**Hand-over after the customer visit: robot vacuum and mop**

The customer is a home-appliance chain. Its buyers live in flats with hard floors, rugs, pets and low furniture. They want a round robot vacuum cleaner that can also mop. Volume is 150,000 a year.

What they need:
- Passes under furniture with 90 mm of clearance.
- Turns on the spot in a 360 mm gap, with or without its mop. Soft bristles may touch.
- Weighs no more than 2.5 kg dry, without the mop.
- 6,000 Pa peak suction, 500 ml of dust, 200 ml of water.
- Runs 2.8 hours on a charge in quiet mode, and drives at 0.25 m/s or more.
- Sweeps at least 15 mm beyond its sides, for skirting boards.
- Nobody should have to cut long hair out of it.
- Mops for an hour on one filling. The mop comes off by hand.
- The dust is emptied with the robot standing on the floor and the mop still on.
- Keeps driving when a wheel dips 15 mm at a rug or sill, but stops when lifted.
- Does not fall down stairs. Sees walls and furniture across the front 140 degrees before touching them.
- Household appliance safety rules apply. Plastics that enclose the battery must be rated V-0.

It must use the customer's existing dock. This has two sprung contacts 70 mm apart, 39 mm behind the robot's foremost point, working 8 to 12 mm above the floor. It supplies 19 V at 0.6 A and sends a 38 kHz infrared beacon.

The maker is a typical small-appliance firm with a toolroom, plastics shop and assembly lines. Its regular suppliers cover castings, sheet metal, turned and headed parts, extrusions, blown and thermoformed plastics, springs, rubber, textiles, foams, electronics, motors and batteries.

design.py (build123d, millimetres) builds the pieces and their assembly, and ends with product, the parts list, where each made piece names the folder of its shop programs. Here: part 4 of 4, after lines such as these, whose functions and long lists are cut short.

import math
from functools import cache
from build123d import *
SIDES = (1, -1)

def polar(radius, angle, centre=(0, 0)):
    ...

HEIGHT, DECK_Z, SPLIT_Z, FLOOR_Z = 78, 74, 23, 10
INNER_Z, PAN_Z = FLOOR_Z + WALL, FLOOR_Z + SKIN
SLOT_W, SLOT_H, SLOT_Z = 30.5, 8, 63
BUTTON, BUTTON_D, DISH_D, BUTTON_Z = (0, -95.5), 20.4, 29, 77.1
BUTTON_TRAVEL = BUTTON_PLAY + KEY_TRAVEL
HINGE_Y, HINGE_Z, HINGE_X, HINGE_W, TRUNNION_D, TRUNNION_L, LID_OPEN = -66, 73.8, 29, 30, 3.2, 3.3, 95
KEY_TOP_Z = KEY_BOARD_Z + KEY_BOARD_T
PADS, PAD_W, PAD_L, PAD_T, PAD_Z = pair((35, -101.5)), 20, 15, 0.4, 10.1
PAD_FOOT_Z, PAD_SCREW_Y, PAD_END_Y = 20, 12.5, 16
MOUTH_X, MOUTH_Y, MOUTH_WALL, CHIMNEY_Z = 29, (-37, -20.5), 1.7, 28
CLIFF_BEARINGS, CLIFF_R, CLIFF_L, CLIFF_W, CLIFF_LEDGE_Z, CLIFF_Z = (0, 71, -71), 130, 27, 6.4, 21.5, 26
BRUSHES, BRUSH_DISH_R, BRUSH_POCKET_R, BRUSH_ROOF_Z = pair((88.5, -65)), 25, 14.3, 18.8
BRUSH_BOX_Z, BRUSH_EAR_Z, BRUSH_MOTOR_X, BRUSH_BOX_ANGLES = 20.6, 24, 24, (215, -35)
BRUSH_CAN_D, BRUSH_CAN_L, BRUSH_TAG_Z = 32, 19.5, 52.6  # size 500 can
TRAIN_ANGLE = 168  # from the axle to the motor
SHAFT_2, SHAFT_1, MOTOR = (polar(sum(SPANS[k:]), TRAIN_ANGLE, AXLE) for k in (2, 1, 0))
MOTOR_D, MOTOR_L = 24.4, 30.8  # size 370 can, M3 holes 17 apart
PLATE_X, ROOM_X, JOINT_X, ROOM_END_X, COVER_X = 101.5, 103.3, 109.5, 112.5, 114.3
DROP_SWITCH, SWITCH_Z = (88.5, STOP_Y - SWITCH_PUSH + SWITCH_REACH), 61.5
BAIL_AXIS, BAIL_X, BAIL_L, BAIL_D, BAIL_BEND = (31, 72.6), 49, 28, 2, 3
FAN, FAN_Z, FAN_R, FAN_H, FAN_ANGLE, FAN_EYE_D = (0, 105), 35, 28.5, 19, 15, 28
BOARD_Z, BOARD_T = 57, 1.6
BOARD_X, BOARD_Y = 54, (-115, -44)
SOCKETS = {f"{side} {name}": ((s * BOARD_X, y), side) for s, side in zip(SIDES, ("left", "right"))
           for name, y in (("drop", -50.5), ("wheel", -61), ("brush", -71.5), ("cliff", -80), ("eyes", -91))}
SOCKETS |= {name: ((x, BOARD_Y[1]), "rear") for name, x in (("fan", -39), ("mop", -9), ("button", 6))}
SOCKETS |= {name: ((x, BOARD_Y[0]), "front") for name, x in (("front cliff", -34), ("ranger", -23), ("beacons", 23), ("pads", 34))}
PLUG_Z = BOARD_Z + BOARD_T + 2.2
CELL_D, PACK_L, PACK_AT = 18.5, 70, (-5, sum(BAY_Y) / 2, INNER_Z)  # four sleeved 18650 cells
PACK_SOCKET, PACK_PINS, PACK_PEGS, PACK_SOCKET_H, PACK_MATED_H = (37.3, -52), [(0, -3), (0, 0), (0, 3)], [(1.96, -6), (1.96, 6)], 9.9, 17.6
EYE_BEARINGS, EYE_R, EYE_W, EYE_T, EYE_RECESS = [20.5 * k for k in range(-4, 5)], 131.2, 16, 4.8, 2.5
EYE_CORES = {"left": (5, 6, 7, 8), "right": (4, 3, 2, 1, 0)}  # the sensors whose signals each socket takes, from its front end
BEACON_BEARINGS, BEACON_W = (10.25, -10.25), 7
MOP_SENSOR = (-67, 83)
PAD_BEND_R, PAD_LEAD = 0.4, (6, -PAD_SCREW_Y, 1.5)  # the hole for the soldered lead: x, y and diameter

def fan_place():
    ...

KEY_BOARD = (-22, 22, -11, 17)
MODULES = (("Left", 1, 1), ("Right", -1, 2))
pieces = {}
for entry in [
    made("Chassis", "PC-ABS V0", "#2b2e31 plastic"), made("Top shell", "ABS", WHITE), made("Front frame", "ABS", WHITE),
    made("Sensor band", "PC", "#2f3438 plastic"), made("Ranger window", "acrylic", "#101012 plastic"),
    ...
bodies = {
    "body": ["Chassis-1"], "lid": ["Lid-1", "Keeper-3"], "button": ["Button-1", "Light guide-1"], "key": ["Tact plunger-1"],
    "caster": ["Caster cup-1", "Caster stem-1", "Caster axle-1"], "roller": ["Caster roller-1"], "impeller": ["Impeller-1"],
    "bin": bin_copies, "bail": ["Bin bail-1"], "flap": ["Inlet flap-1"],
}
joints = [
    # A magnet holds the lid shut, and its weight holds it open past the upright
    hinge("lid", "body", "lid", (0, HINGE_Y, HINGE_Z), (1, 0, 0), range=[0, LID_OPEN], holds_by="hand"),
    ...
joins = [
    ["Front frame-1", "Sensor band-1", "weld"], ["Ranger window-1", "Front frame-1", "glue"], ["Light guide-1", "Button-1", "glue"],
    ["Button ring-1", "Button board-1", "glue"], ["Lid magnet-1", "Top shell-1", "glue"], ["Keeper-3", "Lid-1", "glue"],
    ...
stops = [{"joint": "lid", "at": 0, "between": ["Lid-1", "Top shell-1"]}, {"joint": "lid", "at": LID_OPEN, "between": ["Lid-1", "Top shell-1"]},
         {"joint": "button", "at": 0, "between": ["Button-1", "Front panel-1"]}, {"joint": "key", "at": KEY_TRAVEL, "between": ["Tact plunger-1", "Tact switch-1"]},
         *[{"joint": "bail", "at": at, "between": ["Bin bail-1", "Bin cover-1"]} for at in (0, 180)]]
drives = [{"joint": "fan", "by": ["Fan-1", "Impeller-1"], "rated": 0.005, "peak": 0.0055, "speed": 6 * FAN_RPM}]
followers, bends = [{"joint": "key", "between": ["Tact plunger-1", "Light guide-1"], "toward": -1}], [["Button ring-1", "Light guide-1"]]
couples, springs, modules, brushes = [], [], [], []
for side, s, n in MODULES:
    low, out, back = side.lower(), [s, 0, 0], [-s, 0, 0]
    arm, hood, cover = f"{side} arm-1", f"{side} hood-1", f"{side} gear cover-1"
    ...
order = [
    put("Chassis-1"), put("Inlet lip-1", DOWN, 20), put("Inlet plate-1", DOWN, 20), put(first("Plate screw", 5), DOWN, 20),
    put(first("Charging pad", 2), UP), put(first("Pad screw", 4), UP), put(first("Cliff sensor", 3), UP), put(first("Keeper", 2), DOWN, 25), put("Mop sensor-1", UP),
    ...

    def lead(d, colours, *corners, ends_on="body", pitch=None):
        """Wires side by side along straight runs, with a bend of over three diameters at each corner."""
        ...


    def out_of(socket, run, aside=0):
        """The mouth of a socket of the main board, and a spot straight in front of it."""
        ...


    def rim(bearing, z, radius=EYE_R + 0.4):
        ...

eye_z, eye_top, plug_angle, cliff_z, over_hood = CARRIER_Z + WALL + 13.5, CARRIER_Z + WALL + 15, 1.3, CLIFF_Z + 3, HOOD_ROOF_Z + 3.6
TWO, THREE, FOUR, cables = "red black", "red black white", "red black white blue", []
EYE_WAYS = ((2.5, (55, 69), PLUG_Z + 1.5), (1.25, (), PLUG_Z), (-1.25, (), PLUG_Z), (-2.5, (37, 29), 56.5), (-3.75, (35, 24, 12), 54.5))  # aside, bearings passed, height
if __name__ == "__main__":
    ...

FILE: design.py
    for side, s, n in MODULES:
        low = side.lower()
        plug_y, plug_z = polar(9.3, TRAIN_ANGLE, MOTOR)
        wheel_y, box = SOCKETS[f"{low} wheel"][0][1], Pos(*BRUSHES[n - 1]) * Rot(0, 0, BRUSH_BOX_ANGLES[n - 1])
        near, far = (tuple((box * Pos(BRUSH_MOTOR_X, -s * k * 8.25, BRUSH_TAG_Z)).position) for k in SIDES)
        cables += [
            *lead(0.9, "red black orange brown yellow green", *out_of(f"{low} wheel", 12), (s * 66, wheel_y + 6, 46), (s * 52, wheel_y + 6, 46), (s * 52, plug_y, plug_z), (s * (PLATE_X - MOTOR_L - 5.5), plug_y, plug_z), ends_on=f"{low} arm"),
            *lead(0.8, "yellow black", *out_of(f"{low} drop", 14), *[(s * x, DROP_SWITCH[1] - 1, SWITCH_Z - 3.7) for x in (68, DROP_SWITCH[0] - 8.4)]),
            *lead(1, "red", *out_of(f"{low} brush", abs(near[0]) - BOARD_X, -s * 0.6), near),
            *lead(1, "black", *out_of(f"{low} brush", abs(far[0]) - BOARD_X, s * 0.6), (*far[:2], 57.5), far),
            *lead(0.8, THREE, *out_of(f"{low} cliff", 28), rim(s * 56, 50, 119), rim(s * 58, cliff_z, 124.5), rim(s * 63, cliff_z, CLIFF_R), rim(s * (CLIFF_BEARINGS[1] - plug_angle), cliff_z, CLIFF_R)),
            *lead(0.7, TWO, *out_of(f"{low} eyes", 16), rim(s * EYE_BEARINGS[6], PLUG_Z), rim(s * EYE_BEARINGS[6], eye_top)),
        ]
        for a, b in zip(EYE_BEARINGS[5:], EYE_BEARINGS[6:]):
            cables += lead(0.7, TWO, rim(s * (a + plug_angle), eye_z), rim(s * (a + b) / 2, eye_z), rim(s * (b - plug_angle), eye_z))
        # The signal cores leave the socket on both sides of the supply, and follow the rim over the sensors
        for eye_number, (aside, via, z) in zip(EYE_CORES[low][::-1], EYE_WAYS):
            end = EYE_BEARINGS[eye_number] - s * 0.7
            cables += lead(0.7, "white", *out_of(f"{low} eyes", 16 + aside, aside), *[rim(s * b, z) for b in via], rim(end, z), rim(end, eye_top))
    (left_x, pad_y), (right_x, _) = ((x + PAD_LEAD[0], y + PAD_LEAD[1]) for x, y in PADS)
    pack_end, pack_y, key_z = PACK_AT[0] + PACK_L / 2, PACK_AT[1] - CELL_D / 2, 65.6
    fan_plug, fan_way = (tuple((fan_place() * Pos(x, 0, FAN_H + 11)).position) for x in (-13, -34))
    cables += [
        *lead(0.7, TWO, rim(EYE_BEARINGS[3] + plug_angle, eye_z), rim(-16.5, eye_z), rim(-13, 52.5, 130), rim(-7.5, 52.5, 130), rim(-4, eye_z), rim(-plug_angle, eye_z)),
        *lead(0.7, FOUR, *out_of("beacons", 14.5), rim(BEACON_BEARINGS[0], eye_top)),
        *lead(0.7, THREE, rim(BEACON_BEARINGS[0] - plug_angle, eye_z), rim(6.5, eye_z), rim(3, 53, 133), rim(-3, 53, 133.5), rim(-6.5, eye_z, 133), rim(BEACON_BEARINGS[1] + plug_angle, eye_z, 132.4)),
        *lead(0.8, FOUR, out_of("ranger", 0)[0], (-23, -128.5, SLOT_Z), (-14, -128.5, SLOT_Z)),
        *lead(0.8, THREE, *out_of("front cliff", 5.6), (-34, -120, cliff_z), (-22, -128.5, cliff_z), (-3, -CLIFF_R, cliff_z)),
        *lead(1.1, "red", *out_of("pads", 5.5, 0.75), (34.75, -120.5, 40), (left_x, pad_y, 27), (left_x, pad_y, PAD_FOOT_Z + PAD_T)),
        *lead(1.1, "black", *out_of("pads", 5.5, -0.75), (33.25, -120.5, 52), (27, -118, 44), (right_x, -118, 44), (right_x, pad_y, 27), (right_x, pad_y, PAD_FOOT_Z + PAD_T)),
        # This loop lets the pack be lifted out of the bay before it is unplugged
        *lead(1.6, "red black white", (pack_end, pack_y, 43), (PACK_SOCKET[0], pack_y, 43), (PACK_SOCKET[0], pack_y, 17), (*PACK_SOCKET, 17), (*PACK_SOCKET, BOARD_Z - 0.8), pitch=3),
        *lead(2.8, "black", *out_of("fan", 28), (-63, -16, 64), (-75, -16, over_hood), (-91, -16, over_hood), (-91, 66, over_hood), (-78, 84, fan_plug[2]), fan_way, fan_plug),
        *lead(0.8, THREE, *out_of("mop", 15), (-30, -29, 65.6), (-63, -29, 65.6), (-75, -29, over_hood), (-96, -29, over_hood), (-96, 66, over_hood), (-96, 68, 45), (-76, 77, 40), (*MOP_SENSOR, 35), (*MOP_SENSOR, 24)),
        # This lead lies in a loop, and is plugged or unplugged with the top shell standing on edge beside the chassis
        *lead(0.8, FOUR, *out_of("button", 30), (58, -14, PLUG_Z), (58, -23, PLUG_Z), (15, -23, PLUG_Z), (15, -32, PLUG_Z), (58, -32, key_z), (58, -41, key_z), (0, -41, key_z),
              (0, -64, key_z), *[(0, BUTTON[1] + KEY_BOARD[3] + run, KEY_TOP_Z + 1.5) for run in (5, 0)]),
    ]

    product = {
        "name": "Lefant M310 Ultra robot vacuum and mop",
        "yearly": 150000,
        "pieces": pieces, "bodies": bodies, "joins": joins, "joints": joints, "stops": stops, "couples": couples, "followers": followers, "springs": springs, "bends": bends,
        "drives": drives, "cables": cables, "order": order,
        "rolls": {"along": [0, -1, 0], "wheels": [["left wheel", "Tyre-1"], ["right wheel", "Tyre-2"], ["caster roller", "Caster roller-1"]]},
        "tools": [{"on": "Bin-1", "at": [0, BAIL_AXIS[0], 30], "payload_kg": 0.15}],
        "show": [
            {"move": {"button": BUTTON_TRAVEL}, "seconds": 0.2}, {"move": {"button": 0, "flap": 60}, "light": True, "seconds": 0.2},
            {"move": {"roll": 400, "left brush": 1440, "right brush": 1440, "fan": 7200}, "seconds": 2, "steady": True},
            {"move": {"roll": 0, "left brush": 2880, "right brush": 2880, "fan": 14400, "caster swivel": 180}, "seconds": 2, "steady": True},
            {"move": {"flap": 0, "lid": LID_OPEN}, "seconds": 0.8}, {"move": {"bail": 90}, "seconds": 0.4}, {"move": {"bin": 70}, "seconds": 0.8},
        ],
        "spec": {"grams": 2100, "size": [None, None, HEIGHT], "volts": 14.4, "watts": 13, "run_hours": 2.8,
                 "flows": [{"of": "air", "bar": 0.06, "in": [0, sum(MOUTH_Y) / 2, PAN_Z + 2], "out": list((fan_place() * Pos(80, 0, FAN_H / 2)).position), "open": {"flap": 75}, "bore": 14}]},
    }
